Subject: Pneumatic gripper clamp for press transfer tooling

We build transfer tooling for press shops and need a pneumatic gripper clamp that takes steel panels by their flange. We would buy 500 a year and want to pay no more than 450 euros each.

The flange is 20 mm deep and 2 mm thick, within 0.1 mm. Other jobs run from 1 to 3 mm, and resetting by hand is fine. The tool drives straight at the flange along the panel's flat. Nothing may dig into that flat, and the open jaw should clear the flange's edge by 8 mm, because panels arrive out of place. Small marks on the flange are acceptable.

Each gripper carries 2.5 kg at 3 g, on oily sheet. If the air fails with a panel gripped, it must not drop. Supply is 5 to 6 bar. We run ten strokes a minute over two shifts, and the jaw should open or shut within half a second. Expect forming oil and grit.

It bolts to our boom plate with four M6 screws on 54 by 34 mm, parallel to the gripper's length. The gripped flange stands 150 mm in front of that plate. Ports are G1/8. We fit two M12 proximity switches ourselves, one for open and one for shut, and need places for them.

With the jaw in any position, but without switches and air fittings, it must stay within 210 mm long, 100 mm wide and 80 mm high. Mass is limited to 1 kg, since the boom carries several.

We understand that you mill, turn, grind, weld, laser-cut and bend in house, and that you have regular suppliers for castings, forgings, extrusions, mouldings, stampings, sintered parts, heat treatment and coatings.

The designer's answer:

**What the panel asks of the jaw**

The panel weighs 2.5 × 9.81 × 3 = 74 N at 3 g. On oily sheet I count on a friction of 0.15 at each of two faces, with a safety factor of 2. That takes 74 × 2 / (2 × 0.15) = 490 N, so I design for a grip of 500 N.

The tips close parallel to the cylinder, on a line 17 mm below the bore's axis. The lowest part of the hook reaches 25 mm below the axis. I let the panel's flat pass 1 mm under that, so the edge of a 20 mm flange stands 6 mm below the axis. The open jaw has to clear that edge by 8 mm.

**A small cylinder that locks**

A cylinder that works the jaw directly would have to push the arm's tail with the full 2 kN found below. At 5 bar that is a 72 mm bore. With 4.5 mm walls it is 81 mm high, over the limit, and it lets go when the air fails. I choose a toggle. A 32 mm piston gives 402 N to shut and 363 N to open at 5 bar. It pushes a slide, and a 15 mm link from the slide lifts the arm's tail. When shut, the link stands 0.6 mm past dead centre, or 2.3 degrees, with the piston on its stop. The grip itself then presses the piston onto that stop with about 2,030 × tan 2.3° = 82 N, so no air is needed to hold.

**A hook with its own pin**

A jaw fixed to the arm is the simpler choice, and its link would carry only 1.1 kN. With the arm's 21 degrees of swing it clears the flange by 2.5 mm. About 26 degrees would cure that, but its pad still wipes 47.5/31 = 1.5 mm along the sheet for each millimetre that it closes. I hang the hook on a separate pin in the fixed lever and drive it by a cross pin in a slot. It turns 34.5 degrees for the arm's 21. The pad moves 13 mm forward and 26 mm up, clears the edge by nearly 11 mm, and wipes about 1.1 mm per millimetre as it closes.

The price is force. The grip acts 34 mm below the hook's pin and the cross pin 18 mm ahead of it, so the cross pin carries 500 × 34/18 = 944 N. On the arm it acts 29.5 mm from the pivot and the link 13.7 mm from it: 944 × 29.5/13.7 = 2.03 kN in the link. Both push the same way, so the two pivot pins share 2.98 kN.

**Where 2 kN meets 400 N**

If the slide carried the link's force on a plain face, friction of 0.12 would take 240 N of the piston's 402. A 16 mm roller on a bought needle cage takes it to a hardened strip instead. I estimate 210 N to shut and 165 N to unlock when greased, still to be tested. With the jaw wide open, 440 N at 5.5 bar gives about 3.5 N m at the arm, ample for moving the hook alone, whose weight takes under 0.1 N m.

Each pivot carries 1.49 kN on an 8 mm journal. Its bush is 3 mm long, 2.7 mm inside its chamfer, which makes 69 MPa. With ten strokes a minute and grit about, I use hardened 100Cr6 bushes on hardened pins rather than bronze. The link's tail has more length: 2,030/(6 × 10) = 34 MPa, which suits a bought PTFE-lined bush, good for about 140 MPa at slow swing.

**Plates, and a head in halves**

The price and 500 a year settle how the linkage is made. Forgings or castings would each need a tool and then machining at the same holes. I build the arm from two 3 mm plates of tempered 42CrMo4, and the hook from two 3 mm plates of 450 HB wear steel, all laser cut. The wear steel gives the hook a hard slot without a quench after welding. Where the throat's radius begins, the hook's leg is 11 mm deep over two plates: 500 × 21/121 = 87 MPa. The stress is higher in the throat's curve, and the welds below it see 10 × 60 × 16 = 9,600 closings a day. Fatigue at both has to be worked out before release. The fixed lever is 42CrMo4 too, 6 mm thick between the hook plates and 11.5 mm at the sole that lies in the head.

The head is 6061, milled as two mirrored halves. The slot, the slide's guideway and the strip's grooves are then open to the cutter from the seam, and the finished linkage can be laid in sideways. The barrel alone gets a form tool, a plain extrusion die. Middle plate, cap, link and slide are milled. Pins, rod, piston and tips are turned. Head and barrel are anodised against wear, and most steel parts blackened, which keeps off rust only while they are oiled.

**Setting the grip**

A locked toggle doesn't grip with air but with the spring of its own parts. I estimate 0.8 mm of spring at the pad under 500 N, plus 0.4 mm of play. The fixed tip is a hardened cone on a 1/4-28 thread; the hook carries a toothed pad. With the jaw shut and the hook pulled forward, the cone is screwed up to the sheet. It is then advanced 7/8 of a turn with the jaw open, 0.875 × 0.907 = 0.79 mm, and locked. A sheet 0.1 mm thin costs about 63 N of grip.

**Air, mounting and switches**

The cap is 66.5 mm wide, so the four M6 screws pass beside the 41 mm barrel. One port leads straight behind the piston. The other reaches the rod side by a 3 mm passage in the barrel's upper wall and a 2.5 mm slanted drilling. A half-second stroke moves the piston at 22 mm/s, so the air in that drilling runs at only 22 × 726/4.9 = 3.3 m/s, and the passage can stay small. A polyurethane bumper softens the opening stroke.

Four M4 screws tie cap, barrel and plate to the head. At 6 bar each takes 121 N. The panel's 74 N, 131 mm ahead of the cap joint, adds about 170 N to two of them. Together that is 33 MPa on the thread, before tightening.

The cross pin stands out sideways as the flag for the switches. A bent blade on a screwed foot holds both. Each switch's axis passes about 4 mm from its own pin position and 14 mm from the other. There is no cable or hose on a moving part.

**Assembly and service**

Hook, lever and bracket are welded first. The hook is pinned to the lever, and the slide pin gathers link, roller and slide. Both groups go between the arm's plates, which are pressed onto their pins. The linkage is laid in the far half of the head, the near half closes over it, and the strip slides in from behind. Middle plate, piston, barrel and cap follow, with dowels placed so that plate, barrel and cap fit one way only. Grease goes in through the open slot.

**Check against the brief**

- Load: missed on 1.9 mm sheet, with a factor of 1.8; not shown on 2 mm sheet, where estimated spring and friction give 2.0 with nothing to spare. Disc springs behind the cone must soften the grip, so that 1.9 to 2.1 mm gets 500 to 600 N, with the wear between two settings included; their rate and seat have to be worked out, and the force to shut again. Friction on oily sheet and the spring are to be tested. The cone's small point can't stop a panel from turning, so each panel needs two grippers or more, which the buyer has yet to confirm.
- Holding without air: met by the geometry once the jaw has locked; to be tested. A jaw that loses air before it locks holds nothing. The transfer must wait for a shut switch that reads the slide, since the arm barely moves near dead centre.
- Supply of 5 bar: to be tested, with 402 N against an estimated 210 N, which the disc springs will raise.
- Half a second: to be tested with the host's valve and tubes.
- Clearance over the flange: met, nearly 11 mm. The flat stays clear by 1 mm if the panel sits at its drawn height; on one over 1 mm higher the closing hook would strike it. I have to ask the buyer how high panels can arrive, and have the gripper mounted up to 5 mm higher if need be, which keeps the whole pad on the flange.
- Sheet of 1 to 3 mm: met; the cone sets from 0.5 to 4 mm.
- Marks on the flange: to be tested, with 500 N on the cone's 1.5 mm point.
- Flange at 150 mm, M6 pattern and G1/8 ports: met.
- Switches: place provided for open, missed for shut. It has to be worked out where a switch can read the slide over the last 0.6 mm of stroke. Sensing is to be tested for both. Where the panel runs on under the gripper, the lower switch must be a short one.
- Size: met. It is 176 mm long shut and 186 mm open, 81 mm wide, and 72 mm high over the whole swing.
- Mass: met as drawn, about 850 g. Disc springs, boot and switch seat have 150 g left.
- Duty: missed for grit, as long as the slot is open to it. How a boot can close round the arm and follow its swing has to be worked out. Wear is to be tested, and fatigue of the hook and its welds worked out. The NBR and polyurethane seals stand mineral oil; which forming oil is used has to be asked.
- Price: not shown; it has to be costed against the 450 euros before release. Laser-cut plates, bought bearings and a single form tool serve it.

The weak spots come from my own choices and stay open. Grip depends on careful setting: I estimate that 0.01 mm of wear at the pivots costs 37 N, which the cone takes up again. The wear test must set how often the grip is measured. I set 600 N as the ceiling, for the needle bearing's sake. A double blank stalls the toggle before it locks. The slot has no boot, so grit can get in; it needs one that comes off for greasing. A jaw locked without air has to be freed by prising the link back through that slot. The panel must first be propped, the air locked off and vented, and the cone screwed back.

**A lock that no switch can see yet**

The switch at the slide, the disc springs and the boot aren't yet in the model that follows. All three hold up its release, since a panel could fall.

design.py (build123d, millimetres) builds the pieces and their assembly, and ends with product, the parts list, where each made piece names the folder of its shop programs. Its other words: bodies: what moves as one, the first standing still; joins: how the copies of a body hold; joints: a tree, each at 0 in the pose drawn; loose: taken away before the rest moves; flexible: thin and springy; stops: copies that meet at the end of a range; loops: pins that close a linkage; couples: gears, screws, belts and cables; order: each copy with the way it comes from, and how far; show: about six seconds of the product at work; stands: false if it is held, hung or bolted down; mounted: what a wall, door or bench holds; along: threaded on before the wire is fixed; part_of: the larger machine; yearly: how many are made in a year; spec: the ratings, loads, sizes and flows of such a product; drives: what moves each axis; tools: tool points with their payload. Part 1 of 2:

FILE: design.py
"""Pneumatic flange gripper: an air cylinder drives a toggle, whose arm swings a slotted hook against a fixed tip and locks it."""
from math import atan2, cos, degrees, radians, sin, sqrt, tan

from build123d import *


# x runs from the head's front face to the rear cap; heights are counted from the bore's axis.
# An outline's corners are (x, height) or (x, height, radius).

# Section shared by head, middle plate and barrel
BODY_W, BODY_H, BODY_R = 41, 46, 6
LINE_H, LINE_DEPTH = 14, 0.5  # two V lines along each side
EDGE, LEAD_IN, SEAM = 0.3, 0.5, 0.2
HEAD_L, PLATE_L, BARREL_L, CAP_L = 44.5, 9.5, 38, 19
BARREL_X = HEAD_L + PLATE_L
CAP_X = BARREL_X + BARREL_L
RUN, PRESS = 0.03, 0.02  # play of a running fit; interference of a press fit, whose faces are held to IT6
SIDE_PLAY = 0.3  # beside each cut or welded plate
CORE = {3: 2.5, 4: 3.3, 6: 5, 6.35: 5.5}  # tap drills

# Cylinder
BORE, ROD_D = 32, 10
CHROME, OXIDE = 0.01, 0.01  # what the polished coats add a side, on the rod and in the bore
SEAL_RAMP = 1.2  # length of the lead-in that a seal passes
SPIGOT_D, SPIGOT_L = BORE - 0.05, 4.5
STATIC_RING, STATIC_ROOT, STATIC_W, STATIC_AT = (29, 1.5), 29.7, 2, 1.4
TIE_PITCH, TIE_D, TIE_L, TIE_HOLE = 29, 4, 70, 4.5
TIE_SINK_D, TIE_SINK, TIE_THREAD, TIE_DRILL = 8, 5.5, 11, 14
DOWEL_D, DOWEL_L, DOWEL_SEAT = 4, 10, 5
HEAD_DOWEL, BARREL_DOWEL = (15.5, 7), (-7.5, -18.5)  # off centre: plate, barrel and cap go on one way only, with the air passage in line
GUIDE_D, GUIDE_L, GUIDE_AT, ROD_HOLE = 12, 6, 8, 10.5  # for an ISO 3547 bush
CUP_D, CUP_L, CUP_GROOVE, CUP_AT, WIPER_HOLE, WIPER_L = 14, 3, 3.3, 3.7, 12, 0.9
PISTON_D, PISTON_WEB = 31.6, 7.6
STOP_D, RELIEF_D, RELIEF = 20, 17.5, 0.5  # the piston stops on a narrow ring, and air comes in on both sides of it
PISTON_RING, PISTON_ROOT, PISTON_W, PISTON_AT = (27, 2.5), 27.7, 3.3, 2.2
BAND_ROOT, BAND_T, BAND_W, BAND_GROOVE, BAND_AT = 28.9, 1.5, 4, 4.2, 8.4
CENTRE_RING, CENTRE_ROOT, CENTRE_W, CENTRE_AT = (4.5, 1), 4.5, 1.3, 2.2
NUT_ROOM_D, PISTON_HOLE = 16, 6.1
BUMPER_D, BUMPER_BORE, BUMPER_L = 28, 20, 3
# The bumper can give 0.4; then the barb meets the cap, before link and arm fall in line
BARB_D, BARB_ROOT, BUMPER_SEAT = 21.2, 20.4, 2.6
STUD_D, SLIDE_STUD, REAR_STUD, REAR_THREAD = 6, 10, 15.2, 9.5
ROD_THREAD, ROD_DRILL = 12, 14.5
NECK_D, NECK_W = 4.7, 1.5
ROD_AF, ROD_FLAT = 8, 3.5  # spanner flats, which stop short of the wiper

# Rear cap and air ways
CAP_W, CAP_R = 66.5, 4
MOUNT_D, MOUNT_PITCH = 6.6, (54, 34)  # for four M6 screws
PORT_D, PORT_PITCH, PORT_CORE = 9.73, 0.907, 8.8  # ISO 228 G1/8
PORT_AT, PORT_H = 10, 4
PORT_THREAD, PORT_DRILL = 8, 11
AIR_D, PASSAGE = 3, (5.5, 19)  # way to the rod side
INLET_D, INLET_Y = 4, -4  # way to the piston's back
SLANT_D, SLANT_R, SLANT_ANGLE, SLANT_L, PASSAGE_DEPTH = 2.5, 9.3, 42, 15.5, 7.5
PASSAGE_RING, RECESS_D, RECESS = (3.5, 1), 5.35, 0.8  # the recess grips its ring by the rim
BALL_D, BALL_HOLE, BALL_SINK = 3, 2.95, 1.6

# Toggle
# A grip of 500 N puts 0.94 kN on the cross pin, 2 kN through the link and 3 kN on the two pivot pins. A needle roller carries the link's
# force to the wear strip. Greased, the jaw takes 210 N to shut and 165 N to unlock; the hardest grip that 6 bar can lock, 950 N,
# unlocks with 300 of the 360 N that 5 bar give. Without air, the link is prised back through the head's slot.
PIVOT, PIVOT_D = (7.5, 14), 8
LINK_L, LINK_W, LINK_R, LINK_GAP = 15, 12.8, 5.5, 8.2
KNEE, KNEE_D, OVER_CENTRE = (20.6, 0), 8, 0.6
TAIL, TAIL_D, TAIL_END_D = (KNEE[0] + OVER_CENTRE, KNEE[1] + sqrt(LINK_L**2 - OVER_CENTRE**2)), 6, 5
STROKE, OPENING = 11.2, 21
PIVOT_PIN_D = PIVOT_D - RUN - PRESS  # the bushes close as they are pressed in
PIVOT_END, PIN_GROOVE_D, PIN_GROOVE_W = 3.9, 6, 4.2  # the journal fills its bush over the arm's whole side play
BUSH_D, LINK_BUSH_D, LINK_BUSH_L = 10, 8, 10  # the link takes an ISO 3547 bush
SLIDE_W, SLIDE_H, SLIDE_REAR, SLIDE_R = 23, 11, 11.4, 2.5
ROLLER_D, ROLLER_W, ROLLER_BORE, ROLLER_ROOM, CAGE_W = 16, 8, 11, 8.4, 7.8  # for an ISO 3030 needle cage
STRIP_T, STRIP_W, STRIP_X, STRIP_EAR_X, STRIP_PLAY = 3, 23, 17.5, 30, 0.1

# From the middle outward: lever, hook plates, side plates, head
PLATE_T, LEVER_T = 3, 6
HOOK_GAP = LEVER_T + 2 * SIDE_PLAY
HOOK_W = HOOK_GAP + 2 * PLATE_T
SIDE_GAP = HOOK_W + 2 * SIDE_PLAY
SLOT_W = SIDE_GAP + 2 * (PLATE_T + SIDE_PLAY)
JAW_Y, PIN_Y = SIDE_GAP / 2 + PLATE_T, BODY_W / 2 - LEAD_IN

# The lever stands still in this jaw set: its sole lies in the head, on the anchor pin and a dowel
SOLE_W = 11.5
SOLE_TOP, SOLE_END, SOLE_STEP, STEP_R = -11.5, 36, -6, 1
ANCHOR, ANCHOR_D = (PIVOT[0], -PIVOT[1]), PIVOT_D
JAW_DOWEL, JAW_DOWEL_D, JAW_DOWEL_L = (30, -17), 6, 20
NOSE, NOSE_R = (-4, 17), 5.5
LEVER_PIN_D = 6
NOSE_D = LEVER_PIN_D - RUN - PRESS
LEVER_BACK_R, LEVER_BACK_ANGLE = 21.5, 69
LEVER_FRONT_ANGLE, LEVER_CROOK_R = 191, 2
LEVER_ROOT_R = 7  # between back and sole, where it leaves a thick wall round the pressed anchor pin
SHANK_ROOM_D, SHANK_ROOM = 7, 6  # behind the cone tip

# Head
SLOT_L = 21.5
LIP_H, ROOF_H, FLOOR_H, FLOOR_X = 21, ROLLER_D / 2 + SIDE_PLAY, -ROLLER_D / 2 - STRIP_T, 14
ROOF = [(SLOT_L, BODY_H / 2), (SLOT_L, LIP_H), (26, LIP_H, LINK_R), (33, ROOF_H, 2), (HEAD_L, ROOF_H)]
FLOOR = [(HEAD_L, FLOOR_H), (FLOOR_X, FLOOR_H, 1), (FLOOR_X, -BODY_H / 2)]
WELL, WELL_W = [(SOLE_END + LEAD_IN, FLOOR_H), (SOLE_END + LEAD_IN, -BODY_H / 2)], SOLE_W + 0.1  # for the lever's sole
GUIDEWAY_X, GUIDEWAY_W, GUIDEWAY_DEPTH = KNEE[0] - LEAD_IN, SLIDE_H + SIDE_PLAY, SLIDE_W / 2 + SIDE_PLAY
STRIP_GROOVE_W, STRIP_GROOVE_DEPTH = STRIP_T + STRIP_PLAY, STRIP_W / 2 + SIDE_PLAY
SET_D, SET_L, SET_Y = 4, 5, 16

# Jaws
CROSS, CROSS_D, CROSS_L = (-22, 18), 8, 57
HOOK_DEPTH, HOOK_FRONT, HOOK_TAIL_X, HOOK_R, THROAT_X, THROAT_R = 18, -57.5, -6, 21, -46.5, 5
GUIDE_SLOT_W, GUIDE_SLOT = 8.1, (-27, -21)
HOOK_BLOCK_W, HOOK_BLOCK_T, HOOK_BLOCK_TOP, HOOK_BLOCK_BOTTOM, TONGUE_L = 16, 8, -10, -25, 8
SEAT_X, SEAT_W, SEAT_T, SEAT_TOP, SEAT_BOTTOM, SEAT_R = -21, 19, 10, -11, -23, 3.5
SEAT_GROOVE, SEAT_GROOVE_W = 1, SOLE_W + 0.1  # locates the seat on the lever for welding
AXIS_Z = -HOOK_BLOCK_BOTTOM
SIDE_NOSE_R, SIDE_TOP, SIDE_BELLY = 6, TAIL[1] + LINK_R, 3.5
ARM_TOP, ARM_UNDER = CROSS[1] + SIDE_NOSE_R, CROSS[1] - SIDE_NOSE_R
SIDE_ARM = [(-5.5, SIDE_BELLY, 6), (-12.5, ARM_UNDER, 7), (CROSS[0], ARM_UNDER), (CROSS[0], ARM_TOP), (-6.5, ARM_TOP, 12),
            (0.5, SIDE_TOP, 6), (TAIL[0], SIDE_TOP)]
SIDE_ROOT = [(TAIL[0], TAIL[1] - LINK_R), (19, TAIL[1] - LINK_R, 4), (10.5, SIDE_BELLY, 8)]

# Tips, 1/4-28 UNF
TIP_H, TIP_D, TIP_PITCH, TIP_AF, TIP_HEAD, JAM_NUT_T = -17, 6.35, 0.907, 11, 2.5, 4
TIP_NECK_D, TIP_FACE_D, TIP_BEVEL = 5.1, 10.8, 1
PAD_SHANK, CONE_SHANK = 22.5, 22
CONE_D, CONE_L, CONE_LAND = 7, 3, 1.5
TOOTH_PITCH, TOOTH_DEPTH, TOOTH_ROWS = 2, 0.6, 4
# The pad is screwed right home on its nut. The cone is set for sheet of 0.5 to 4: with the jaw shut and the hook pulled forward with 30 N,
# it is screwed up to the sheet; then, with the jaw open, further by the bite (7/8 of a turn). The same setting takes up wear.
SHEET = 2
PLAY = 0.4  # at the pad, as the pins move from the middle of their holes to the loaded side
BITE = 0.8  # what jaws, pins and head spring at the pad under 500 N; sheet of 1.85 to 2.15 gets 400 to 600 N
PAD_X = THROAT_X + JAM_NUT_T
GRIP_X = PAD_X + TIP_HEAD
POINT_X = GRIP_X + SHEET - PLAY - BITE
CONE_X = POINT_X + CONE_L + TIP_HEAD

# Sensor bracket: the cross pin stands before the lower switch when the jaw is shut, and before the upper one when it is open
FOOT_X, FOOT_L, FOOT_H = 8, 26, 29
FOOT_SCREW_X, FOOT_SCREW_PITCH, FOOT_SCREW_D, FOOT_SCREW_L = 25, 20, 3, 8
FOOT_HOLE, FOOT_SINK_D = 3.4, 6.72  # ISO 10642 M3
FOOT_THREAD, FOOT_DRILL = 6.5, 8.5
BLADE_W, BLADE_LEGS, BLADE_BEND, BLADE_R = 24.5, (30, 23.5), 25, 3
BLADE_TOP, BLADE_LEAN = (18, 29.5), 19
SENSOR_D, SENSOR_OUT, SENSOR_IN = 12.2, 15, (9.5, 10.5)  # for M12 proximity switches

# Shipping plugs
PLUG_D, PLUG_RIM, PLUG_SHANK, PLUG_L, PLUG_WALL = 13, 2.5, 9.6, 6, 0.8

PISTON_X = BARREL_X + SPIGOT_L
PISTON_L = BARREL_L - 2 * SPIGOT_L - STROKE - (BUMPER_L - BUMPER_SEAT)
NUT_ROOM = PISTON_L - PISTON_WEB
ROD_X = KNEE[0] + SLIDE_REAR
ROD_L = PISTON_X + RELIEF - ROD_X
TIES = [(a * TIE_PITCH / 2, b * TIE_PITCH / 2) for a, b in ((1, 1), (-1, 1), (-1, -1), (1, -1))]
HEAD_DOWELS = [(s * HEAD_DOWEL[0], HEAD_DOWEL[1]) for s in (-1, 1)]
FOOT_SCREWS = [(FOOT_SCREW_X, s * FOOT_SCREW_PITCH / 2) for s in (1, -1)]
# Steps (d, from, to) of the pins, counted from the gripper's middle plane
GROOVE_Y = (SET_Y - PIN_GROOVE_W / 2, SET_Y + PIN_GROOVE_W / 2)
PIVOT_PIN = [(PIVOT_PIN_D, SLOT_W / 2 - PIVOT_END, SLOT_W / 2), (PIVOT_D + PRESS, SLOT_W / 2, GROOVE_Y[0]), (PIN_GROOVE_D, *GROOVE_Y),
             (PIVOT_D + PRESS, GROOVE_Y[1], PIN_Y)]
ANCHOR_PIN = [(ANCHOR_D - RUN, -PIN_Y, -SOLE_W / 2), (ANCHOR_D + PRESS, -SOLE_W / 2, SOLE_W / 2), (ANCHOR_D - RUN, SOLE_W / 2, PIN_Y)]
TAIL_PIN = [(TAIL_END_D + PRESS, -JAW_Y, -SIDE_GAP / 2), (TAIL_D - RUN, -SIDE_GAP / 2, SIDE_GAP / 2), (TAIL_END_D + PRESS, SIDE_GAP / 2, JAW_Y)]
BASE = (Align.CENTER, Align.CENTER, Align.MIN)


def polar(start, length, angle):
    return (start[0] + length * cos(radians(angle)), start[1] + length * sin(radians(angle)))


def outline(corners, plane=Plane.XY):
    """A sketch through corners (x, y) or (x, y, radius)."""
    with BuildSketch(plane) as sketch:
        with BuildLine():
            Polyline(*[c[:2] for c in corners], close=True)
        make_face()
        for x, y, radius in (c for c in corners if len(c) == 3):
            fillet(sketch.vertices().sort_by_distance((x, y, 0))[0], radius)
    return sketch.sketch


def half_section(corners):
    """The (radius, z) section of a turned piece."""
    return outline(corners, Plane.XZ)


def ring_section(inner_d, outer_d, start, width):
    return half_section([(inner_d / 2, start), (outer_d / 2, start), (outer_d / 2, start + width), (inner_d / 2, start + width)])


def drilling(d, depth, thread_d=None, thread=0, mouth=0):
    """The room of a blind hole along +z, with its drill point, its thread and its lead-in."""
    wide = (thread_d or d) / 2
    corners = [(0, 0), (wide + mouth, 0)] + ([(wide, mouth)] if mouth else [])
    corners += [(wide, thread), (d / 2, thread)] if thread_d else []
    with BuildPart() as room:
        revolve(half_section(corners + [(d / 2, depth), (0, depth + d / 2 * tan(radians(20)))]), Axis.Z)
    return room.part


def dowel_hole(d, depth=DOWEL_SEAT):
    return drilling(d, depth + LEAD_IN, mouth=EDGE)


def side_lines(plane=Plane.XY):
    with BuildSketch(plane) as sketch:
        with GridLocations(BODY_W, 2 * LINE_H, 2, 2):
            RegularPolygon(LINE_DEPTH, 4)
    return sketch.sketch


def spigot_section(face, way):
    """A spigot with its O-ring groove, standing on z = face."""
    r, root = SPIGOT_D / 2, STATIC_ROOT / 2
    corners = [(0, 0), (r, 0), (r, STATIC_AT), (root, STATIC_AT), (root, STATIC_AT + STATIC_W), (r, STATIC_AT + STATIC_W),
               (r, SPIGOT_L - EDGE), (r - EDGE, SPIGOT_L), (0, SPIGOT_L)]
    return half_section([(radius, face + way * z) for radius, z in corners])


def mouths(part, d):
    """The round edges of diameter d."""
    return part.edges().filter_by(GeomType.CIRCLE).filter_by(lambda e: e.is_closed and abs(2 * e.radius - d) < 0.001)


def pin_holes(part, *holes):
    """Through holes (centre, d) with a lead-in at each mouth."""
    with BuildPart() as holed:
        add(part)
        for centre, d in holes:
            with Locations(centre):
                Hole(d / 2)
            chamfer(mouths(holed, d), EDGE)
    return holed.part


def slant_plane():
    """Mouth and direction of the slanted air way in the middle plate."""
    outward = Vector(*PASSAGE).normalized()
    way = outward * sin(radians(SLANT_ANGLE)) - Vector(0, 0, cos(radians(SLANT_ANGLE)))
    return Plane(outward * SLANT_R + Vector(0, 0, PLATE_L + SPIGOT_L), z_dir=way)


def make_rear_cap():
    with BuildPart() as cap:
        with BuildSketch():
            RectangleRounded(CAP_W, BODY_H, CAP_R)
        extrude(amount=CAP_L)
        chamfer(cap.edges().filter_by(Plane.XY), EDGE)
        revolve(spigot_section(0, -1), Axis.Z)
        with Locations((0, 0, CAP_L)):
            with GridLocations(*MOUNT_PITCH, 2, 2):
                Hole(MOUNT_D / 2)
            with Locations(*TIES):
                CounterBoreHole(TIE_HOLE / 2, TIE_SINK_D / 2, TIE_SINK)
        chamfer(mouths(cap, MOUNT_D), LEAD_IN)
        with Locations(BARREL_DOWEL):
            add(dowel_hole(DOWEL_D - PRESS), mode=Mode.SUBTRACT)
        # The near port shuts the jaw, the far one opens it
        for side, end in ((-1, INLET_Y), (1, PASSAGE[0])):
            with Locations(Plane((side * CAP_W / 2, PORT_H, PORT_AT), z_dir=(-side, 0, 0))):
                add(drilling(PORT_CORE, PORT_DRILL, PORT_D, PORT_THREAD, EDGE), mode=Mode.SUBTRACT)
                add(drilling(INLET_D, CAP_W / 2 - abs(end) + INLET_D / 2), mode=Mode.SUBTRACT)
        with Locations((INLET_Y, PORT_H, -SPIGOT_L)):
            add(drilling(AIR_D, SPIGOT_L + PORT_AT), mode=Mode.SUBTRACT)
        with Locations(PASSAGE):
            add(drilling(SLANT_D, PORT_AT), mode=Mode.SUBTRACT)
        with Locations(Plane((PASSAGE[0], BODY_H / 2, PORT_AT), z_dir=(0, -1, 0))):
            add(drilling(BALL_HOLE, BODY_H / 2 - PORT_H, mouth=EDGE), mode=Mode.SUBTRACT)
    return cap.part


def make_barrel():
    with BuildPart() as barrel:
        with BuildSketch():
            RectangleRounded(BODY_W, BODY_H, BODY_R)
        extrude(amount=BARREL_L)
        chamfer(barrel.edges().filter_by(Plane.XY), EDGE)
        extrude(side_lines(), BARREL_L, mode=Mode.SUBTRACT)
        r = BORE / 2 + OXIDE
        revolve(half_section([(0, 0), (r + LEAD_IN, 0), (r, LEAD_IN * sqrt(3)), (r, BARREL_L - LEAD_IN * sqrt(3)),
                              (r + LEAD_IN, BARREL_L), (0, BARREL_L)]), Axis.Z, mode=Mode.SUBTRACT)
        with Locations(*TIES):
            Hole(TIE_HOLE / 2)
        with Locations(PASSAGE):
            Hole(AIR_D / 2)
        with Locations((*PASSAGE, 0), (*PASSAGE, BARREL_L)):
            Cylinder(RECESS_D / 2, 2 * RECESS, mode=Mode.SUBTRACT)
        with Locations(Plane((*BARREL_DOWEL, 0)), Plane((*BARREL_DOWEL, BARREL_L), z_dir=(0, 0, -1))):
            add(dowel_hole(DOWEL_D), mode=Mode.SUBTRACT)
    return barrel.part


def make_middle_plate():
    with BuildPart() as plate:
        with BuildSketch():
            RectangleRounded(BODY_W, BODY_H, BODY_R)
        extrude(amount=PLATE_L)
        chamfer(plate.edges().filter_by(Plane.XY), EDGE)
        extrude(side_lines(), PLATE_L, mode=Mode.SUBTRACT)
        revolve(spigot_section(PLATE_L, 1), Axis.Z)
        Hole(ROD_HOLE / 2)
        with Locations((0, 0, PLATE_L + SPIGOT_L)):
            CounterSinkHole(GUIDE_D / 2, GUIDE_D / 2 + EDGE, PLATE_L + SPIGOT_L - GUIDE_AT, 90)
        revolve(ring_section(ROD_HOLE, CUP_D, CUP_AT, CUP_GROOVE), Axis.Z, mode=Mode.SUBTRACT)
        with Locations(-Plane.XY):
            CounterSinkHole(WIPER_HOLE / 2, WIPER_HOLE / 2 + LEAD_IN, CUP_AT, 90)
        with Locations(*TIES):
            Hole(TIE_HOLE / 2)
        with Locations(*HEAD_DOWELS, Plane((*BARREL_DOWEL, PLATE_L), z_dir=(0, 0, -1))):
            add(dowel_hole(DOWEL_D - PRESS), mode=Mode.SUBTRACT)
        with Locations(Plane((*PASSAGE, PLATE_L), z_dir=(0, 0, -1))):
            add(drilling(AIR_D, PASSAGE_DEPTH), mode=Mode.SUBTRACT)
        with Locations(slant_plane()):
            Cylinder(SLANT_D / 2, 2 * SLANT_L, mode=Mode.SUBTRACT)
    return plate.part


def make_near_head():
    """One half of the head; z = 0 is the seam."""
    outside = BODY_W / 2
    front = Plane((0, 0, 0), x_dir=(0, 0, -1), z_dir=(1, 0, 0))
    with BuildPart() as half:
        Box(HEAD_L, BODY_H, outside, align=(Align.MIN, Align.CENTER, Align.MIN))
        fillet(half.edges().filter_by(Axis.X).group_by(Axis.Z)[-1], BODY_R)
        chamfer(half.edges().filter_by(Axis.X).group_by(Axis.Z)[0], SEAM)
        extrude(side_lines(front), HEAD_L, mode=Mode.SUBTRACT)
        extrude(outline([(0, BODY_H / 2), *ROOF, *FLOOR, (0, -BODY_H / 2)]), SLOT_W / 2, dir=(0, 0, 1), mode=Mode.SUBTRACT)
        extrude(outline([(0, FLOOR_H), *WELL, (0, -BODY_H / 2)]), WELL_W / 2, dir=(0, 0, 1), mode=Mode.SUBTRACT)
        with BuildSketch():  # the slide's guideway
            with Locations((HEAD_L, 0)):
                SlotCenterToCenter(2 * (HEAD_L - GUIDEWAY_X), GUIDEWAY_W)
        extrude(amount=GUIDEWAY_DEPTH, mode=Mode.SUBTRACT)
        with BuildSketch():  # groove for the wear strip's ear, with a lead-in at the rear face
            with Locations((HEAD_L, FLOOR_H + STRIP_GROOVE_W / 2)):
                SlotCenterToCenter(2 * (HEAD_L - STRIP_EAR_X), STRIP_GROOVE_W)
            with Locations((HEAD_L, FLOOR_H + STRIP_GROOVE_W)):
                RegularPolygon(LEAD_IN, 4)
        extrude(amount=STRIP_GROOVE_DEPTH, mode=Mode.SUBTRACT)
        for centre, d in ((PIVOT, PIVOT_D), (ANCHOR, ANCHOR_D)):
            with Locations(centre):
                Hole(d / 2)
        chamfer(mouths(half, PIVOT_D), EDGE)
        with Locations((*JAW_DOWEL, WELL_W / 2)):
            add(dowel_hole(JAW_DOWEL_D, (JAW_DOWEL_L - WELL_W) / 2), mode=Mode.SUBTRACT)
        with Locations(Plane((*PIVOT, SET_Y), z_dir=(0, 1, 0))):
            Cylinder(SET_D / 2, BODY_H, align=BASE, mode=Mode.SUBTRACT)
        with Locations(*[Plane((HEAD_L, s * TIE_PITCH / 2, TIE_PITCH / 2), z_dir=(-1, 0, 0)) for s in (1, -1)]):
            add(drilling(CORE[TIE_D], TIE_DRILL, TIE_D, TIE_THREAD, EDGE), mode=Mode.SUBTRACT)
        with Locations(Plane((HEAD_L, HEAD_DOWEL[1], HEAD_DOWEL[0]), z_dir=(-1, 0, 0))):
            add(dowel_hole(DOWEL_D), mode=Mode.SUBTRACT)
        with Locations(*[Plane((*at, outside), z_dir=(0, 0, -1)) for at in FOOT_SCREWS]):
            add(drilling(CORE[FOOT_SCREW_D], FOOT_DRILL, FOOT_SCREW_D, FOOT_THREAD, EDGE), mode=Mode.SUBTRACT)
    return half.part


def make_far_head():
    with BuildPart() as half:  # takes the bracket as well
        mirror(make_near_head(), Plane.XY)
    return half.part


def make_side_plate():
    """One of the pair that makes the arm: the link lifts its tail, and the cross pin in its nose presses the hook shut."""
    with BuildPart() as plate:
        with BuildSketch():
            add(outline(SIDE_ARM + SIDE_ROOT))
            for centre, radius in ((CROSS, SIDE_NOSE_R), (TAIL, LINK_R)):
                with Locations(centre):
                    Circle(radius)
        extrude(amount=PLATE_T)
    return pin_holes(plate.part, (PIVOT, BUSH_D), (TAIL, TAIL_END_D), (CROSS, CROSS_D))


def seat_outline():
    w, top, bottom = SEAT_W / 2, SEAT_TOP - TIP_H, SEAT_BOTTOM - TIP_H
    return outline([(-w, bottom, 1), (w, bottom, 1), (w, top, SEAT_R), (-w, top, SEAT_R)])


def make_tip_seat():
    """The fixed tip's block; the origin lies on the grip line."""
    with BuildPart() as seat:
        extrude(seat_outline(), SEAT_T, dir=(0, 0, 1))
        Box(SEAT_GROOVE_W, BODY_H, SEAT_GROOVE, align=BASE, mode=Mode.SUBTRACT)
        with Locations((0, 0, SEAT_T)):
            CounterSinkHole(TIP_D / 2, TIP_D / 2 + EDGE, counter_sink_angle=90)
    return seat.part


def make_hook_plate():
    top, under = CROSS[1] + HOOK_DEPTH / 2, CROSS[1] - HOOK_DEPTH / 2
    with BuildPart() as plate:
        with BuildSketch():
            add(outline([(HOOK_TAIL_X, top), (HOOK_FRONT, top, HOOK_R), (HOOK_FRONT, 0, HOOK_R), (THROAT_X - HOOK_BLOCK_T, HOOK_BLOCK_TOP),
                         (THROAT_X, HOOK_BLOCK_TOP), (THROAT_X, under, THROAT_R), (HOOK_TAIL_X, under)]))
            with Locations((HOOK_TAIL_X, CROSS[1])):
                Circle(HOOK_DEPTH / 2)
            with Locations((sum(GUIDE_SLOT) / 2, CROSS[1])):
                SlotCenterToCenter(GUIDE_SLOT[1] - GUIDE_SLOT[0], GUIDE_SLOT_W, mode=Mode.SUBTRACT)
        extrude(amount=PLATE_T)
    return pin_holes(plate.part, (NOSE, LEVER_PIN_D))


def make_hook_block():
    """The moving tip's block; its tongue spaces the hook plates. The origin lies on the grip line."""
    w, t, top, bottom = HOOK_BLOCK_W / 2, HOOK_GAP / 2, HOOK_BLOCK_TOP - TIP_H, HOOK_BLOCK_BOTTOM - TIP_H
    side = [(w, bottom, 1), (w, top, 1), (t, top), (t, top + TONGUE_L, 1)]
    with BuildPart() as block:
        extrude(outline(side + [(-c[0], *c[1:]) for c in reversed(side)]), HOOK_BLOCK_T, dir=(0, 0, 1))
        with Locations((0, 0, HOOK_BLOCK_T)):
            CounterSinkHole(TIP_D / 2, TIP_D / 2 + EDGE, counter_sink_angle=90)
    return block.part


def lever_outline():
    centre = polar(NOSE, NOSE_R - LEVER_BACK_R, LEVER_BACK_ANGLE)
    chin, shoulder, back = polar(NOSE, NOSE_R, LEVER_FRONT_ANGLE), polar(NOSE, NOSE_R, LEVER_BACK_ANGLE), polar(centre, LEVER_BACK_R, 0)
    toe = SEAT_X + SEAT_T - SEAT_GROOVE
    with BuildSketch() as sketch:
        with BuildLine():
            RadiusArc(chin, shoulder, NOSE_R)
            RadiusArc(shoulder, back, LEVER_BACK_R)
            FilletPolyline(back, (back[0], SOLE_TOP), (SOLE_END, SOLE_TOP), (SOLE_END, SEAT_BOTTOM), (toe, SEAT_BOTTOM),
                           radius=[LEVER_ROOT_R, LEVER_CROOK_R, LEVER_CROOK_R])
            Line((toe, SEAT_BOTTOM), (toe, SEAT_TOP))
            FilletPolyline((toe, SEAT_TOP), (NOSE[0], SEAT_TOP), chin, radius=LEVER_CROOK_R)
        make_face()
    return sketch.sketch


def make_lever():
    """The lower jaw: its toe carries the tip seat, and the hook swings on its nose."""
    with BuildPart() as lever:
        extrude(lever_outline(), SOLE_W / 2, both=True)
        for side in (1, -1):
            cheek, out = side * LEVER_T / 2, side * SOLE_W
            extrude(outline([(SOLE_STEP, out), (SOLE_STEP, cheek, STEP_R), (BODY_H, cheek), (BODY_H, out)], Plane.YZ),
                    HEAD_L, both=True, mode=Mode.SUBTRACT)
        with Locations(Plane((SEAT_X + SEAT_T - SEAT_GROOVE, TIP_H, 0), z_dir=(1, 0, 0))):
            add(drilling(SHANK_ROOM_D, SHANK_ROOM), mode=Mode.SUBTRACT)
    return pin_holes(lever.part, (ANCHOR, ANCHOR_D), (JAW_DOWEL, JAW_DOWEL_D - PRESS), (NOSE, NOSE_D))


def make_pivot_bush():
    """Hardened and ground; it rocks in MoS2 grease on its hardened pin."""
    with BuildPart() as bush:
        Cylinder((BUSH_D + PRESS) / 2, PLATE_T, align=BASE)
        Hole(PIVOT_D / 2)
        chamfer(bush.edges().filter_by(GeomType.CIRCLE).group_by(Axis.Z)[-1], EDGE)
    return bush.part


def link_outline():
    with BuildSketch() as sketch:
        with Locations((LINK_L / 2, 0)):
            SlotCenterToCenter(LINK_L, 2 * LINK_R)
    return sketch.sketch


def make_link():
    """Its round head, at the origin, lies between the side plates' tails."""
    with BuildPart() as link:
        extrude(link_outline(), LINK_W / 2, both=True)
        with Locations((LINK_L, 0)):  # fork for the roller
            Box(2 * ROLLER_ROOM, ROLLER_D, LINK_GAP, mode=Mode.SUBTRACT)
            Hole((KNEE_D - PRESS) / 2)
        ends = mouths(link, KNEE_D - PRESS).sort_by(Axis.Z)
        chamfer([ends[0], ends[-1]], EDGE)
    return pin_holes(link.part, ((0, 0), LINK_BUSH_D))


def make_roller():
    with BuildPart() as roller:
        Cylinder(ROLLER_D / 2, ROLLER_W, align=BASE)
        Hole(ROLLER_BORE / 2)
        chamfer(roller.edges().filter_by(GeomType.CIRCLE), EDGE)
    return roller.part


def stud_profile(shoulder, length):
    stud, neck, end = STUD_D / 2, NECK_D / 2, shoulder + length
    return [(stud, shoulder), (stud, end - stud + neck), (neck, end), (0, end)]


def slide_outline():
    with BuildSketch(Plane.YZ) as sketch:
        Rectangle(SLIDE_H, SLIDE_REAR, align=(Align.CENTER, Align.MIN))
        Circle(SLIDE_H / 2)
    return sketch.sketch


def slide_gap():
    w = SIDE_GAP / 2
    return outline([(w, -SLIDE_H), (w, ROLLER_ROOM, SLIDE_R), (-w, ROLLER_ROOM, SLIDE_R), (-w, -SLIDE_H)], Plane.XZ)


def make_slide():
    """A fork round link and roller, with a stud for the rod; its cheeks run in the head's guideways. The origin lies between the eyes."""
    with BuildPart() as slide:
        extrude(slide_outline(), SLIDE_W / 2, both=True)
        extrude(slide_gap(), SLIDE_H, both=True, mode=Mode.SUBTRACT)
        revolve(half_section([(0, SLIDE_REAR), *stud_profile(SLIDE_REAR, SLIDE_STUD)]), Axis.Z)
        revolve(ring_section(NECK_D, SLIDE_H, SLIDE_REAR, NECK_W), Axis.Z, mode=Mode.SUBTRACT)
        with Locations(Plane.YZ):
            Hole((KNEE_D + RUN) / 2)
        ends = mouths(slide, KNEE_D + RUN).sort_by(Axis.X)
        chamfer([ends[0], ends[-1]], EDGE)
    return slide.part


def make_wear_strip():
    """The roller's track; it slides into the closed head from behind, its ears in the grooves."""
    nose, ear = SLOT_W / 2 - SIDE_PLAY, STRIP_W / 2
    side = [(STRIP_X, nose, 1.5), (STRIP_EAR_X, nose), (STRIP_EAR_X, ear, 1), (HEAD_L - SIDE_PLAY, ear, LEAD_IN)]
    with BuildPart() as strip:
        extrude(outline(side + [(c[0], -c[1], *c[2:]) for c in reversed(side)]), STRIP_T, dir=(0, 0, 1))
    return strip.part


def rod_profile():
    r = (ROD_D - RUN) / 2 - CHROME
    return [(0, 0), (r - EDGE, 0), (r, EDGE), (r, ROD_L - SEAL_RAMP), (r - EDGE, ROD_L), *stud_profile(ROD_L, REAR_STUD)]


def make_rod():
    with BuildPart() as rod:
        revolve(half_section(rod_profile()), Axis.Z)
        revolve(ring_section(CENTRE_ROOT, ROD_D, ROD_L + CENTRE_AT, CENTRE_W), Axis.Z, mode=Mode.SUBTRACT)
        add(drilling(CORE[STUD_D], ROD_DRILL, STUD_D, ROD_THREAD, EDGE), mode=Mode.SUBTRACT)
        with GridLocations(0, ROD_AF + ROD_D, 1, 2):
            Box(ROD_D, ROD_D, ROD_FLAT, align=BASE, mode=Mode.SUBTRACT)
    return rod.part


def make_piston():
    r, stop, land, barb, hole = PISTON_D / 2, STOP_D / 2, PISTON_L - BUMPER_SEAT, BARB_D / 2, PISTON_HOLE / 2
    with BuildPart() as piston:
        revolve(half_section([(0, 0), (stop, 0), (stop, RELIEF), (r - EDGE, RELIEF), (r, RELIEF + EDGE), (r, land - EDGE), (r - EDGE, land),
                              (BARB_ROOT / 2, land), (barb, PISTON_L - EDGE), (barb - EDGE, PISTON_L), (0, PISTON_L)]), Axis.Z)
        revolve(ring_section(PISTON_ROOT, BORE, PISTON_AT, PISTON_W), Axis.Z, mode=Mode.SUBTRACT)
        revolve(ring_section(BAND_ROOT, BORE, BAND_AT, BAND_GROOVE), Axis.Z, mode=Mode.SUBTRACT)
        Cylinder(RELIEF_D / 2, RELIEF, align=BASE, mode=Mode.SUBTRACT)
        with Locations((0, 0, PISTON_L)):
            CounterBoreHole(hole, NUT_ROOM_D / 2, NUT_ROOM)
        with Locations((0, 0, RELIEF)):  # lead-in for the centre O-ring
            Cone(hole + EDGE, hole, SEAL_RAMP, align=BASE, mode=Mode.SUBTRACT)
    return piston.part


def pin(d, length, end=EDGE):
    with BuildPart() as body:
        Cylinder(d / 2, length, align=BASE)
        chamfer(body.edges().filter_by(GeomType.CIRCLE), end)
    return body.part


def stepped_pin(steps, end):
    """A pin of several diameters (d, from, to), with both ends chamfered."""
    with BuildPart() as body:
        for d, start, stop in steps:
            with Locations((0, 0, start)):
                Cylinder(d / 2, stop - start, align=BASE)
        rims = body.edges().filter_by(GeomType.CIRCLE).sort_by(Axis.Z)
        chamfer([rims[0], rims[-1]], end)
    return body.part


def make_cross_pin():
    """Drives the hook by its slots; its long end swings with the arm, as the flag for both switches."""
    return pin(CROSS_D + PRESS, CROSS_L, LEAD_IN)


def make_lever_pin():
    return pin(LEVER_PIN_D - RUN, HOOK_W)


def make_slide_pin():
    """The needles' inner race, ground to h5 and pressed into the link."""
    return pin(KNEE_D, SLIDE_W, LEAD_IN)


def make_tail_pin():
    """Its shoulders space the side plates."""
    return stepped_pin(TAIL_PIN, EDGE)


def make_pivot_pin():
    """Pressed into one half of the head, whose bore carries the load; the set screw in the groove only keeps it from walking."""
    return stepped_pin(PIVOT_PIN, EDGE)


def make_anchor_pin():
    """Pressed into the lever; its ends and the jaw dowel locate the halves of the head."""
    return stepped_pin(ANCHOR_PIN, LEAD_IN)


def tip_blank(shank):
    """A hexagon head on z = 0, with its threaded shank below."""
    r, neck, flat = TIP_D / 2, TIP_NECK_D / 2, TIP_FACE_D / 2
    with BuildPart() as tip:
        with BuildSketch():
            RegularPolygon(TIP_AF / 2, 6, major_radius=False)
        extrude(amount=TIP_HEAD)
        revolve(half_section([(0, 0), (flat + TIP_BEVEL, 0), (flat + TIP_BEVEL, TIP_HEAD - TIP_BEVEL), (flat, TIP_HEAD), (0, TIP_HEAD)]),
                Axis.Z, mode=Mode.INTERSECT)
        revolve(half_section([(0, 0), (neck, 0), (neck, -NECK_W), (r, -NECK_W), (r, r - neck - shank), (neck, -shank), (0, -shank)]), Axis.Z)
    return tip.part


def make_pad_tip():
    with BuildPart() as tip:
        add(tip_blank(PAD_SHANK))
        for plane in (Plane.XZ, Plane.YZ):
            with BuildSketch(plane):
                with Locations((0, TIP_HEAD)), GridLocations(TOOTH_PITCH, 0, TOOTH_ROWS, 1):
                    RegularPolygon(TOOTH_DEPTH, 4)
            extrude(amount=TIP_AF, both=True, mode=Mode.SUBTRACT)
    return tip.part


def make_cone_tip():
    with BuildPart() as tip:
        add(tip_blank(CONE_SHANK))
        with Locations((0, 0, TIP_HEAD)):
            Cone(CONE_D / 2, CONE_LAND / 2, CONE_L, align=BASE)
    return tip.part


def make_bracket_foot():
    with BuildPart() as foot:
        with BuildSketch():
            with Locations((FOOT_X + FOOT_L / 2, 0)):
                RectangleRounded(FOOT_L, FOOT_H, LEAD_IN)
        extrude(amount=PLATE_T)
        with Locations(*[(*at, PLATE_T) for at in FOOT_SCREWS]):
            CounterSinkHole(FOOT_HOLE / 2, FOOT_SINK_D / 2, counter_sink_angle=90)
    return foot.part


def make_bracket_blade():
    """The upper leg lies along x; the lower one is bent up from it."""
    knee = (BLADE_LEGS[0], PLATE_T)
    end = polar(knee, BLADE_LEGS[1], BLADE_BEND)
    heel = (knee[0] + PLATE_T * tan(radians(BLADE_BEND / 2)), 0)
    with BuildPart() as blade:
        extrude(outline([(0, 0), (*heel, BLADE_R + PLATE_T), polar(end, PLATE_T, BLADE_BEND - 90), end, (*knee, BLADE_R), (0, PLATE_T)],
                        Plane.XZ), BLADE_W, dir=(0, 1, 0))
        x, z = polar(end, -SENSOR_IN[1], BLADE_BEND)
        with Locations(Location((SENSOR_IN[0], SENSOR_OUT, PLATE_T)), Location((x, SENSOR_OUT, z), (0, -BLADE_BEND, 0))):
            Hole(SENSOR_D / 2)
    return blade.part


# Bought parts

def socket(af, z):
    with BuildSketch(Plane.XY.offset(z)) as sketch:
        RegularPolygon(af / 2, 6, major_radius=False)
    return sketch.sketch


def make_tie_screw():
    with BuildPart() as screw:
        revolve(half_section([(0, -TIE_L), (1.5, -TIE_L), (TIE_D / 2, 0.5 - TIE_L), (TIE_D / 2, 0), (3.5, 0), (3.5, 3.6), (3.1, 4), (0, 4)]), Axis.Z)
        extrude(socket(3, 4), -2.2, mode=Mode.SUBTRACT)
    return screw.part


def make_foot_screw():
    r, head = FOOT_SCREW_D / 2, FOOT_SINK_D / 2
    with BuildPart() as screw:
        revolve(half_section([(0, -FOOT_SCREW_L), (r - EDGE, -FOOT_SCREW_L), (r, EDGE - FOOT_SCREW_L), (r, r - head), (head, 0), (0, 0)]), Axis.Z)
        extrude(socket(2, 0), -1.3, mode=Mode.SUBTRACT)
    return screw.part


def make_set_screw():
    with BuildPart() as screw:
        revolve(half_section([(0, -SET_L), (1.5, -SET_L), (SET_D / 2, 0.5 - SET_L), (SET_D / 2, 0), (0, 0)]), Axis.Z)
        extrude(socket(2, 0), -1.5, mode=Mode.SUBTRACT)
    return screw.part


def make_dowel():
    return pin(DOWEL_D, DOWEL_L)


def make_jaw_dowel():
    return pin(JAW_DOWEL_D, JAW_DOWEL_L, LEAD_IN)


def nut(d, af, height):
    with BuildPart() as body:
        extrude(socket(af, 0), height)
        flat, corner = af / 2 - 0.1, af * 0.6
        revolve(half_section([(d / 2, 0), (flat, 0), (corner, 0.7), (corner, height - 0.7), (flat, height), (d / 2, height)]),
                Axis.Z, mode=Mode.INTERSECT)
    return body.part


def make_jam_nut():
    return nut(TIP_D, 11.1, JAM_NUT_T)


def make_piston_nut():
    with BuildPart() as body:
        add(nut(STUD_D, 10, 5.2))
        revolve(half_section([(STUD_D / 2, 5.2), (4.7, 5.2), (4, 7), (STUD_D / 2, 7)]), Axis.Z)
    return body.part


def sleeve(bore, d, length):
    with BuildPart() as body:
        revolve(ring_section(bore, d, 0, length), Axis.Z)
    return body.part


def o_ring(bore, cord):
    with BuildPart() as ring:
        Torus((bore + cord) / 2, cord / 2)
    return ring.part


def make_piston_seal():
    return o_ring(*PISTON_RING)


def make_centre_o_ring():
    return o_ring(*CENTRE_RING)


def make_barrel_o_ring():
    return o_ring(*STATIC_RING)


def make_passage_o_ring():
    return o_ring(*PASSAGE_RING)


def make_bumper():
    return sleeve(BUMPER_BORE, BUMPER_D, BUMPER_L)


def wrapped_bush(bore, d, length):
    with BuildPart() as bush:
        add(sleeve(bore, d + 2 * PRESS, length))
        chamfer(bush.edges().filter_by(GeomType.CIRCLE), EDGE)
    return bush.part


def make_rod_bush():
    return wrapped_bush(ROD_D, GUIDE_D, GUIDE_L)


def make_link_bush():
    return wrapped_bush(TAIL_D, LINK_BUSH_D, LINK_BUSH_L)


def make_needle_cage():
    return sleeve(KNEE_D, ROLLER_BORE, CAGE_W)


def make_rod_seal():
    """A U-cup whose lips open toward +z and stand proud of rod and groove, with a wiper lip toward -z."""
    inner, outer, lip = ROD_D / 2, CUP_D / 2, 0.2
    with BuildPart() as seal:
        revolve(half_section([(inner, 0), (inner - lip, -WIPER_L), (inner + lip, -WIPER_L), (WIPER_HOLE / 2 - lip, 0), (outer, 0),
                              (outer + lip, CUP_L), (outer - 0.5, CUP_L), ((inner + outer) / 2, CUP_L / 2), (inner + 0.5, CUP_L),
                              (inner - lip, CUP_L)]), Axis.Z)
    return seal.part


def make_guide_band():
    with BuildPart() as band:
        add(sleeve(BAND_ROOT, BAND_ROOT + 2 * BAND_T, BAND_W))
        Box(1, BORE, BAND_W, align=(Align.CENTER, Align.MIN, Align.MIN), mode=Mode.SUBTRACT)
    return band.part


def make_ball():
    with BuildPart() as ball:
        Sphere(BALL_D / 2)
    return ball.part


def make_port_plug():
    r, rim = PLUG_SHANK / 2, PLUG_D / 2
    with BuildPart() as plug:
        revolve(half_section([(0, -PLUG_L), (r - LEAD_IN, -PLUG_L), (r, -PLUG_L / 2), (r, 0), (rim, 0), (rim, PLUG_RIM, 0.6),
                              (rim - 1.2, PLUG_RIM), (rim - 1.2, PLUG_WALL), (r - PLUG_WALL, PLUG_WALL),
                              (r - LEAD_IN - PLUG_WALL, PLUG_WALL - PLUG_L), (0, PLUG_WALL - PLUG_L)]), Axis.Z)
    return plug.part


def at(x, y=0, h=0):
    return (x, y, AXIS_Z + h)


def rearward(x, y=0, h=0):
    """The piece's z points to the rear cap, its y up."""
    return Location(Plane(at(x, y, h), x_dir=(0, 1, 0), z_dir=(1, 0, 0)))


def forward(x, y=0, h=0):
    """The piece's z points to the hook, its y up."""
    return Location(Plane(at(x, y, h), x_dir=(0, -1, 0), z_dir=(-1, 0, 0)))


def across(y, place=(0, 0), way=-1):
    """The piece's z points along y: to the bracket's side, or away from it."""
    return Location(Plane(at(place[0], y, place[1]), x_dir=(1, 0, 0), z_dir=(0, way, 0)))

LINK_ANGLE = degrees(atan2(KNEE[1] - TAIL[1], KNEE[0] - TAIL[0]))
BLADE_CORNER = polar(BLADE_TOP, PLATE_T, -BLADE_LEAN)
BLADE_PLACE = Plane(at(BLADE_CORNER[0], -BODY_W / 2 - PLATE_T, BLADE_CORNER[1]),
                    x_dir=(-sin(radians(BLADE_LEAN)), 0, -cos(radians(BLADE_LEAN))), z_dir=(-cos(radians(BLADE_LEAN)), 0, sin(radians(BLADE_LEAN))))
PORT = (CAP_X + PORT_AT, PORT_H)

if __name__ == "__main__":
    side_plate, hook_plate, pivot_bush, jam_nut = make_side_plate(), make_hook_plate(), make_pivot_bush(), make_jam_nut()
    tie_screw, foot_screw, set_screw, port_plug = make_tie_screw(), make_foot_screw(), make_set_screw(), make_port_plug()
    barrel_ring, passage_ring, pivot_pin, dowel = make_barrel_o_ring(), make_passage_o_ring(), make_pivot_pin(), make_dowel()
    assembly = Compound(children=[
        rearward(CAP_X) * make_rear_cap(),  # Rear cap-1
        rearward(BARREL_X) * make_barrel(),  # Barrel-1
        rearward(HEAD_L) * make_middle_plate(),  # Middle plate-1
        across(0) * make_near_head(),  # Near head-1
        across(0) * make_far_head(),  # Far head-1
        Location(at(0, 0, FLOOR_H)) * make_wear_strip(),  # Wear strip-1
        across(-SIDE_GAP / 2) * side_plate,  # Side plate-1
        across(JAW_Y) * side_plate,  # Side plate-2
        forward(SEAT_X + SEAT_T, 0, TIP_H) * make_tip_seat(),  # Tip seat-1
        across(JAW_Y, CROSS) * make_cross_pin(),  # Cross pin-1
        forward(CONE_X, 0, TIP_H) * make_cone_tip(),  # Cone tip-1
        forward(SEAT_X, 0, TIP_H) * Rot(0, 0, 30) * jam_nut,  # Jam nut-1
        across(-HOOK_GAP / 2) * hook_plate,  # Hook plate-1
        across(HOOK_GAP / 2 + PLATE_T) * hook_plate,  # Hook plate-2
        rearward(THROAT_X - HOOK_BLOCK_T, 0, TIP_H) * make_hook_block(),  # Hook block-1
        rearward(PAD_X, 0, TIP_H) * Rot(0, 0, 90) * make_pad_tip(),  # Pad tip-1
        rearward(THROAT_X, 0, TIP_H) * Rot(0, 0, 30) * jam_nut,  # Jam nut-2
        across(0) * make_lever(),  # Lever-1
        *[across(s * SIDE_GAP / 2, PIVOT, s) * pivot_bush for s in (-1, 1)],  # Pivot bush
        across(0, TAIL) * Rot(0, 0, LINK_ANGLE) * make_link(),  # Link-1
        across(LINK_BUSH_L / 2, TAIL) * make_link_bush(),  # Link bush-1
        across(ROLLER_W / 2, KNEE) * make_roller(),  # Roller-1
        across(CAGE_W / 2, KNEE) * make_needle_cage(),  # Needle cage-1
        rearward(KNEE[0]) * make_slide(),  # Slide-1
        rearward(ROD_X) * make_rod(),  # Rod-1
        rearward(PISTON_X) * make_piston(),  # Piston-1
        across(-BODY_W / 2) * make_bracket_foot(),  # Bracket foot-1
        Location(BLADE_PLACE) * make_bracket_blade(),  # Bracket blade-1
        *[across(0, PIVOT, s) * pivot_pin for s in (-1, 1)],  # Pivot pin
        across(SLIDE_W / 2, KNEE) * make_slide_pin(),  # Slide pin-1
        across(0, TAIL) * make_tail_pin(),  # Tail pin-1
        across(HOOK_W / 2, NOSE) * make_lever_pin(),  # Lever pin-1
        across(0, ANCHOR) * make_anchor_pin(),  # Anchor pin-1
        across(JAW_DOWEL_L / 2, JAW_DOWEL) * make_jaw_dowel(),  # Jaw dowel-1
        *[forward(HEAD_L + DOWEL_SEAT, *place) * dowel for place in HEAD_DOWELS],  # Dowel
        *[forward(x + DOWEL_SEAT, *BARREL_DOWEL) * dowel for x in (BARREL_X, CAP_X)],  # Dowel
        *[Location(at(PIVOT[0], s * SET_Y, PIVOT[1] + PIN_GROOVE_D / 2 + SET_L)) * set_screw for s in (-1, 1)],  # Set screw
        *[rearward(CAP_X + CAP_L - TIE_SINK, *tie) * tie_screw for tie in TIES],  # Tie screw
        *[across(-BODY_W / 2 - PLATE_T, place) * foot_screw for place in FOOT_SCREWS],  # Foot screw
        rearward(PISTON_X + PISTON_WEB) * make_piston_nut(),  # Piston nut-1
        rearward(HEAD_L + GUIDE_AT) * make_rod_bush(),  # Rod bush-1
        rearward(HEAD_L + CUP_AT) * make_rod_seal(),  # Rod seal-1
        rearward(PISTON_X + PISTON_AT + PISTON_W / 2) * make_piston_seal(),  # Piston seal-1
        rearward(PISTON_X + RELIEF + CENTRE_AT + CENTRE_W / 2) * make_centre_o_ring(),  # Centre O-ring-1
        rearward(PISTON_X + BAND_AT + (BAND_GROOVE - BAND_W) / 2) * make_guide_band(),  # Guide band-1
        rearward(PISTON_X + PISTON_L - BUMPER_SEAT) * make_bumper(),  # Bumper-1
        *[rearward(x) * barrel_ring for x in (BARREL_X + STATIC_AT + STATIC_W / 2, CAP_X - STATIC_AT - STATIC_W / 2)],  # Barrel O-ring
        *[rearward(x, *PASSAGE) * passage_ring for x in (BARREL_X + RECESS / 2, CAP_X - RECESS / 2)],  # Passage O-ring
        Location(at(PORT[0], PASSAGE[0], BODY_H / 2 - BALL_SINK)) * make_ball(),  # Ball-1
        *[across(s * CAP_W / 2, PORT, s) * port_plug for s in (-1, 1)],  # Port plug
    ])

ALUMINIUM, STRUCTURAL, WEAR = "aluminium 6061-T6", "structural steel S355", "wear steel 450 HB"
ALLOY, CASE, BEARING = "alloy steel 42CrMo4", "case-hardening steel 16MnCr5", "bearing steel 100Cr6"
BLACKENED, BLACK_ANODISED = "blackened steel", "black anodised"
BAR, GRIP, PANEL = 6, 500, 75  # highest pressure; newtons between the tips; newtons of the payload at 3 g
MEAN_TORQUE = 12000
FRONT, REAR, NEAR, FAR, ABOVE, BELOW = [-1, 0, 0], [1, 0, 0], [0, -1, 0], [0, 1, 0], [0, 0, 1], [0, 0, -1]


def thread(male, d, pitch, start, end):
    return {"male": male, "d": d, "pitch": pitch, "from": start, "to": end}


def put(way, travel, *copies):
    return {"put": list(copies), "from": way, "travel": travel}


product = {
    "name": "Pneumatic flange gripper",
    "yearly": 500,
    "pieces": {
        "Rear cap": {"folder": "rear_cap", "material": ALUMINIUM, "finish": "aluminium"},
        "Barrel": {"folder": "barrel", "material": ALUMINIUM, "finish": BLACK_ANODISED},
        "Middle plate": {"folder": "middle_plate", "material": ALUMINIUM, "finish": "aluminium"},
        "Near head": {"folder": "near_head", "material": ALUMINIUM, "finish": BLACK_ANODISED},
        "Far head": {"folder": "far_head", "material": ALUMINIUM, "finish": BLACK_ANODISED},
        "Wear strip": {"folder": "wear_strip", "material": "tool steel O1", "finish": "steel"},
        "Side plate": {"folder": "side_plate", "material": ALLOY, "finish": BLACKENED},
        "Tip seat": {"folder": "tip_seat", "material": STRUCTURAL, "finish": BLACKENED,
                     "threads": [thread(False, TIP_D, TIP_PITCH, [0, 0, SEAT_T], [0, 0, SEAT_GROOVE])]},
        "Cross pin": {"folder": "cross_pin", "material": ALLOY, "finish": BLACKENED},
        "Cone tip": {"folder": "cone_tip", "material": CASE, "finish": BLACKENED,
                     "threads": [thread(True, TIP_D, TIP_PITCH, [0, 0, -NECK_W], [0, 0, -CONE_SHANK])]},
        "Hook plate": {"folder": "hook_plate", "material": WEAR, "finish": BLACKENED},
        "Hook block": {"folder": "hook_block", "material": STRUCTURAL, "finish": BLACKENED,
                       "threads": [thread(False, TIP_D, TIP_PITCH, [0, 0, HOOK_BLOCK_T], [0, 0, 0])]},
        "Pad tip": {"folder": "pad_tip", "material": CASE, "finish": BLACKENED,
                    "threads": [thread(True, TIP_D, TIP_PITCH, [0, 0, -NECK_W], [0, 0, -PAD_SHANK])]},
        "Lever": {"folder": "lever", "material": ALLOY, "finish": BLACKENED},
        "Pivot bush": {"folder": "pivot_bush", "material": BEARING, "finish": "steel"},
        "Link": {"folder": "link", "material": ALLOY, "finish": BLACKENED},
        "Roller": {"folder": "roller", "material": BEARING, "finish": "steel"},
        "Pivot pin": {"folder": "pivot_pin", "material": ALLOY, "finish": BLACKENED},
        "Slide pin": {"folder": "slide_pin", "material": BEARING, "finish": "steel"},
        "Tail pin": {"folder": "tail_pin", "material": ALLOY, "finish": "steel"},
        "Lever pin": {"folder": "lever_pin", "material": BEARING, "finish": "steel"},
        "Anchor pin": {"folder": "anchor_pin", "material": ALLOY, "finish": BLACKENED},
        "Slide": {"folder": "slide", "material": CASE, "finish": BLACKENED,
                  "threads": [thread(True, STUD_D, 1, [0, 0, SLIDE_REAR + NECK_W], [0, 0, SLIDE_REAR + SLIDE_STUD])]},
        "Rod": {"folder": "rod", "material": "steel C45", "finish": "chrome",
                "threads": [thread(False, STUD_D, 1, [0, 0, 0], [0, 0, ROD_THREAD]),
                            thread(True, STUD_D, 1, [0, 0, ROD_L + REAR_STUD - REAR_THREAD], [0, 0, ROD_L + REAR_STUD])]},
        "Piston": {"folder": "piston", "material": ALUMINIUM, "finish": "aluminium"},
        "Bracket foot": {"folder": "bracket_foot", "material": STRUCTURAL, "finish": BLACKENED},
        "Bracket blade": {"folder": "bracket_blade", "material": STRUCTURAL, "finish": BLACKENED},
        "Jam nut": {"bought": "hexagon jam nut 1/4-28 UNF", "material": "steel", "finish": BLACKENED,
                    "threads": [thread(False, TIP_D, TIP_PITCH, [0, 0, 0], [0, 0, JAM_NUT_T])]},
        "Dowel": {"bought": "ISO2338 4x10"},
        "Jaw dowel": {"bought": "ISO2338 6x20"},
        "Set screw": {"bought": "ISO4026 M4x5", "finish": BLACKENED},
        "Tie screw": {"bought": "ISO4762 M4x70", "finish": BLACKENED},
        "Foot screw": {"bought": "ISO10642 M3x8", "finish": BLACKENED},
        "Piston nut": {"bought": "ISO7040 M6"},
        "Rod bush": {"bought": "wrapped bronze bush 10 x 12 x 6", "material": "phosphor bronze", "finish": "bronze"},
        "Link bush": {"bought": "PTFE-lined wrapped bronze bush 6 x 8 x 10", "material": "phosphor bronze", "finish": "bronze"},
        "Needle cage": {"bought": "needle roller bearing K 8 x 11 x 8 TN", "material": "steel", "finish": "steel"},
        "Rod seal": {"bought": "pneumatic U-cup rod seal with wiper lip 10 x 14 x 3, polyurethane", "material": "TPU", "finish": "green rubber"},
        "Piston seal": {"bought": "ORING 27x2.5", "material": "rubber NBR"},
        "Centre O-ring": {"bought": "ORING 4.5x1", "material": "rubber NBR"},
        "Barrel O-ring": {"bought": "ORING 29x1.5", "material": "rubber NBR"},
        "Passage O-ring": {"bought": "ORING 3.5x1", "material": "rubber NBR"},
        "Guide band": {"bought": "split PTFE piston guide ring 29 x 32 x 4", "material": "PTFE", "finish": "brown plastic", "flexible": True},
        "Bumper": {"bought": "polyurethane bumper washer 20 x 28 x 3", "material": "TPU", "finish": "yellow rubber"},
        "Ball": {"bought": "BALL 3"},
        "Port plug": {"bought": "push-in shipping plug for G1/8", "material": "LDPE", "finish": "#8c1c26 plastic"},
    },
    "bodies": {
        "frame": ["Rear cap-1"],
        "piston": ["Piston-1", "Rod-1", "Slide-1", "Piston nut-1", "Piston seal-1", "Centre O-ring-1", "Guide band-1", "Bumper-1"],
        "link": ["Link-1", "Link bush-1", "Slide pin-1"],
        "roller": ["Roller-1", "Needle cage-1"],
        "arm": ["Side plate-1", "Side plate-2", "Pivot bush-1", "Pivot bush-2", "Tail pin-1", "Cross pin-1"],
        "hook": ["Hook plate-1", "Hook plate-2", "Hook block-1", "Pad tip-1", "Jam nut-2"],
        "near plug": ["Port plug-1"],
        "far plug": ["Port plug-2"],
    },
    "joins": [
        # TIG fillet welds
        ["Lever-1", "Tip seat-1", "weld"],
        *[[f"Hook plate-{n}", "Hook block-1", "weld"] for n in (1, 2)],
        ["Bracket blade-1", "Bracket foot-1", "weld"],
        *[[copy, f"Side plate-{n}", "press"] for n in (1, 2) for copy in ("Cross pin-1", "Tail pin-1", f"Pivot bush-{n}")],
        *[[copy, "Lever-1", "press"] for copy in ("Lever pin-1", "Anchor pin-1", "Jaw dowel-1")],
        *[[copy, "Link-1", "press"] for copy in ("Link bush-1", "Slide pin-1")],
        ["Pivot pin-1", "Near head-1", "press"],
        ["Pivot pin-2", "Far head-1", "press"],
        *[[f"Dowel-{n}", "Middle plate-1", "press"] for n in (1, 2, 3)],
        ["Dowel-4", "Rear cap-1", "press"],
        ["Rod bush-1", "Middle plate-1", "press"],
        ["Ball-1", "Rear cap-1", "press"],
        ["Bumper-1", "Piston-1", "press"],  # stretched over the piston's barb
        # The rod is tightened to 4 N m by its flats, on the bench; the piston nut to 4 N m while the guideways hold the slide.
        # Needles, pivots and the hook's slots are greased with MoS2, and again through the head's open slot.
    ],
    "joints": [
        {"name": "piston", "type": "slide", "on": "frame", "moves": "piston", "at": at(PISTON_X), "axis": FRONT, "range": [-STROKE, 0]},
        {"name": "link", "type": "hinge", "on": "piston", "moves": "link", "at": at(KNEE[0]), "axis": NEAR},
        {"name": "roller", "type": "hinge", "on": "link", "moves": "roller", "at": at(KNEE[0]), "axis": FAR},
        {"name": "jaw pivot", "type": "hinge", "on": "frame", "moves": "arm", "at": at(PIVOT[0], 0, PIVOT[1]), "axis": FAR},
        {"name": "hook pin", "type": "hinge", "on": "frame", "moves": "hook", "at": at(NOSE[0], 0, NOSE[1]), "axis": FAR},
        {"name": "near plug", "type": "slide", "on": "frame", "moves": "near plug", "at": at(PORT[0], -CAP_W / 2, PORT_H), "axis": NEAR,
         "range": [0, 2 * PLUG_L], "loose": True},
        {"name": "far plug", "type": "slide", "on": "frame", "moves": "far plug", "at": at(PORT[0], CAP_W / 2, PORT_H), "axis": FAR,
         "range": [0, 2 * PLUG_L], "loose": True},
    ],
    "loops": [
        {"between": ["link", "arm"], "at": at(TAIL[0], 0, TAIL[1]), "axis": FAR},
        {"between": ["hook", "arm"], "type": "slot", "at": at(CROSS[0], 0, CROSS[1]), "axis": FAR, "along": REAR},
    ],
    # The roller is an idler and drives nothing: it rolls like this only while the link presses it against the strip
    "couples": [{"follows": "roller", "drive": "piston", "between": ["Roller-1", "Wear strip-1"], "friction": True}],
    "stops": [
        {"joint": "piston", "at": 0, "between": ["Piston-1", "Middle plate-1"]},  # the link stands 2 degrees past dead centre and locks the jaw
        {"joint": "piston", "at": -STROKE, "between": ["Bumper-1", "Rear cap-1"]},
    ],
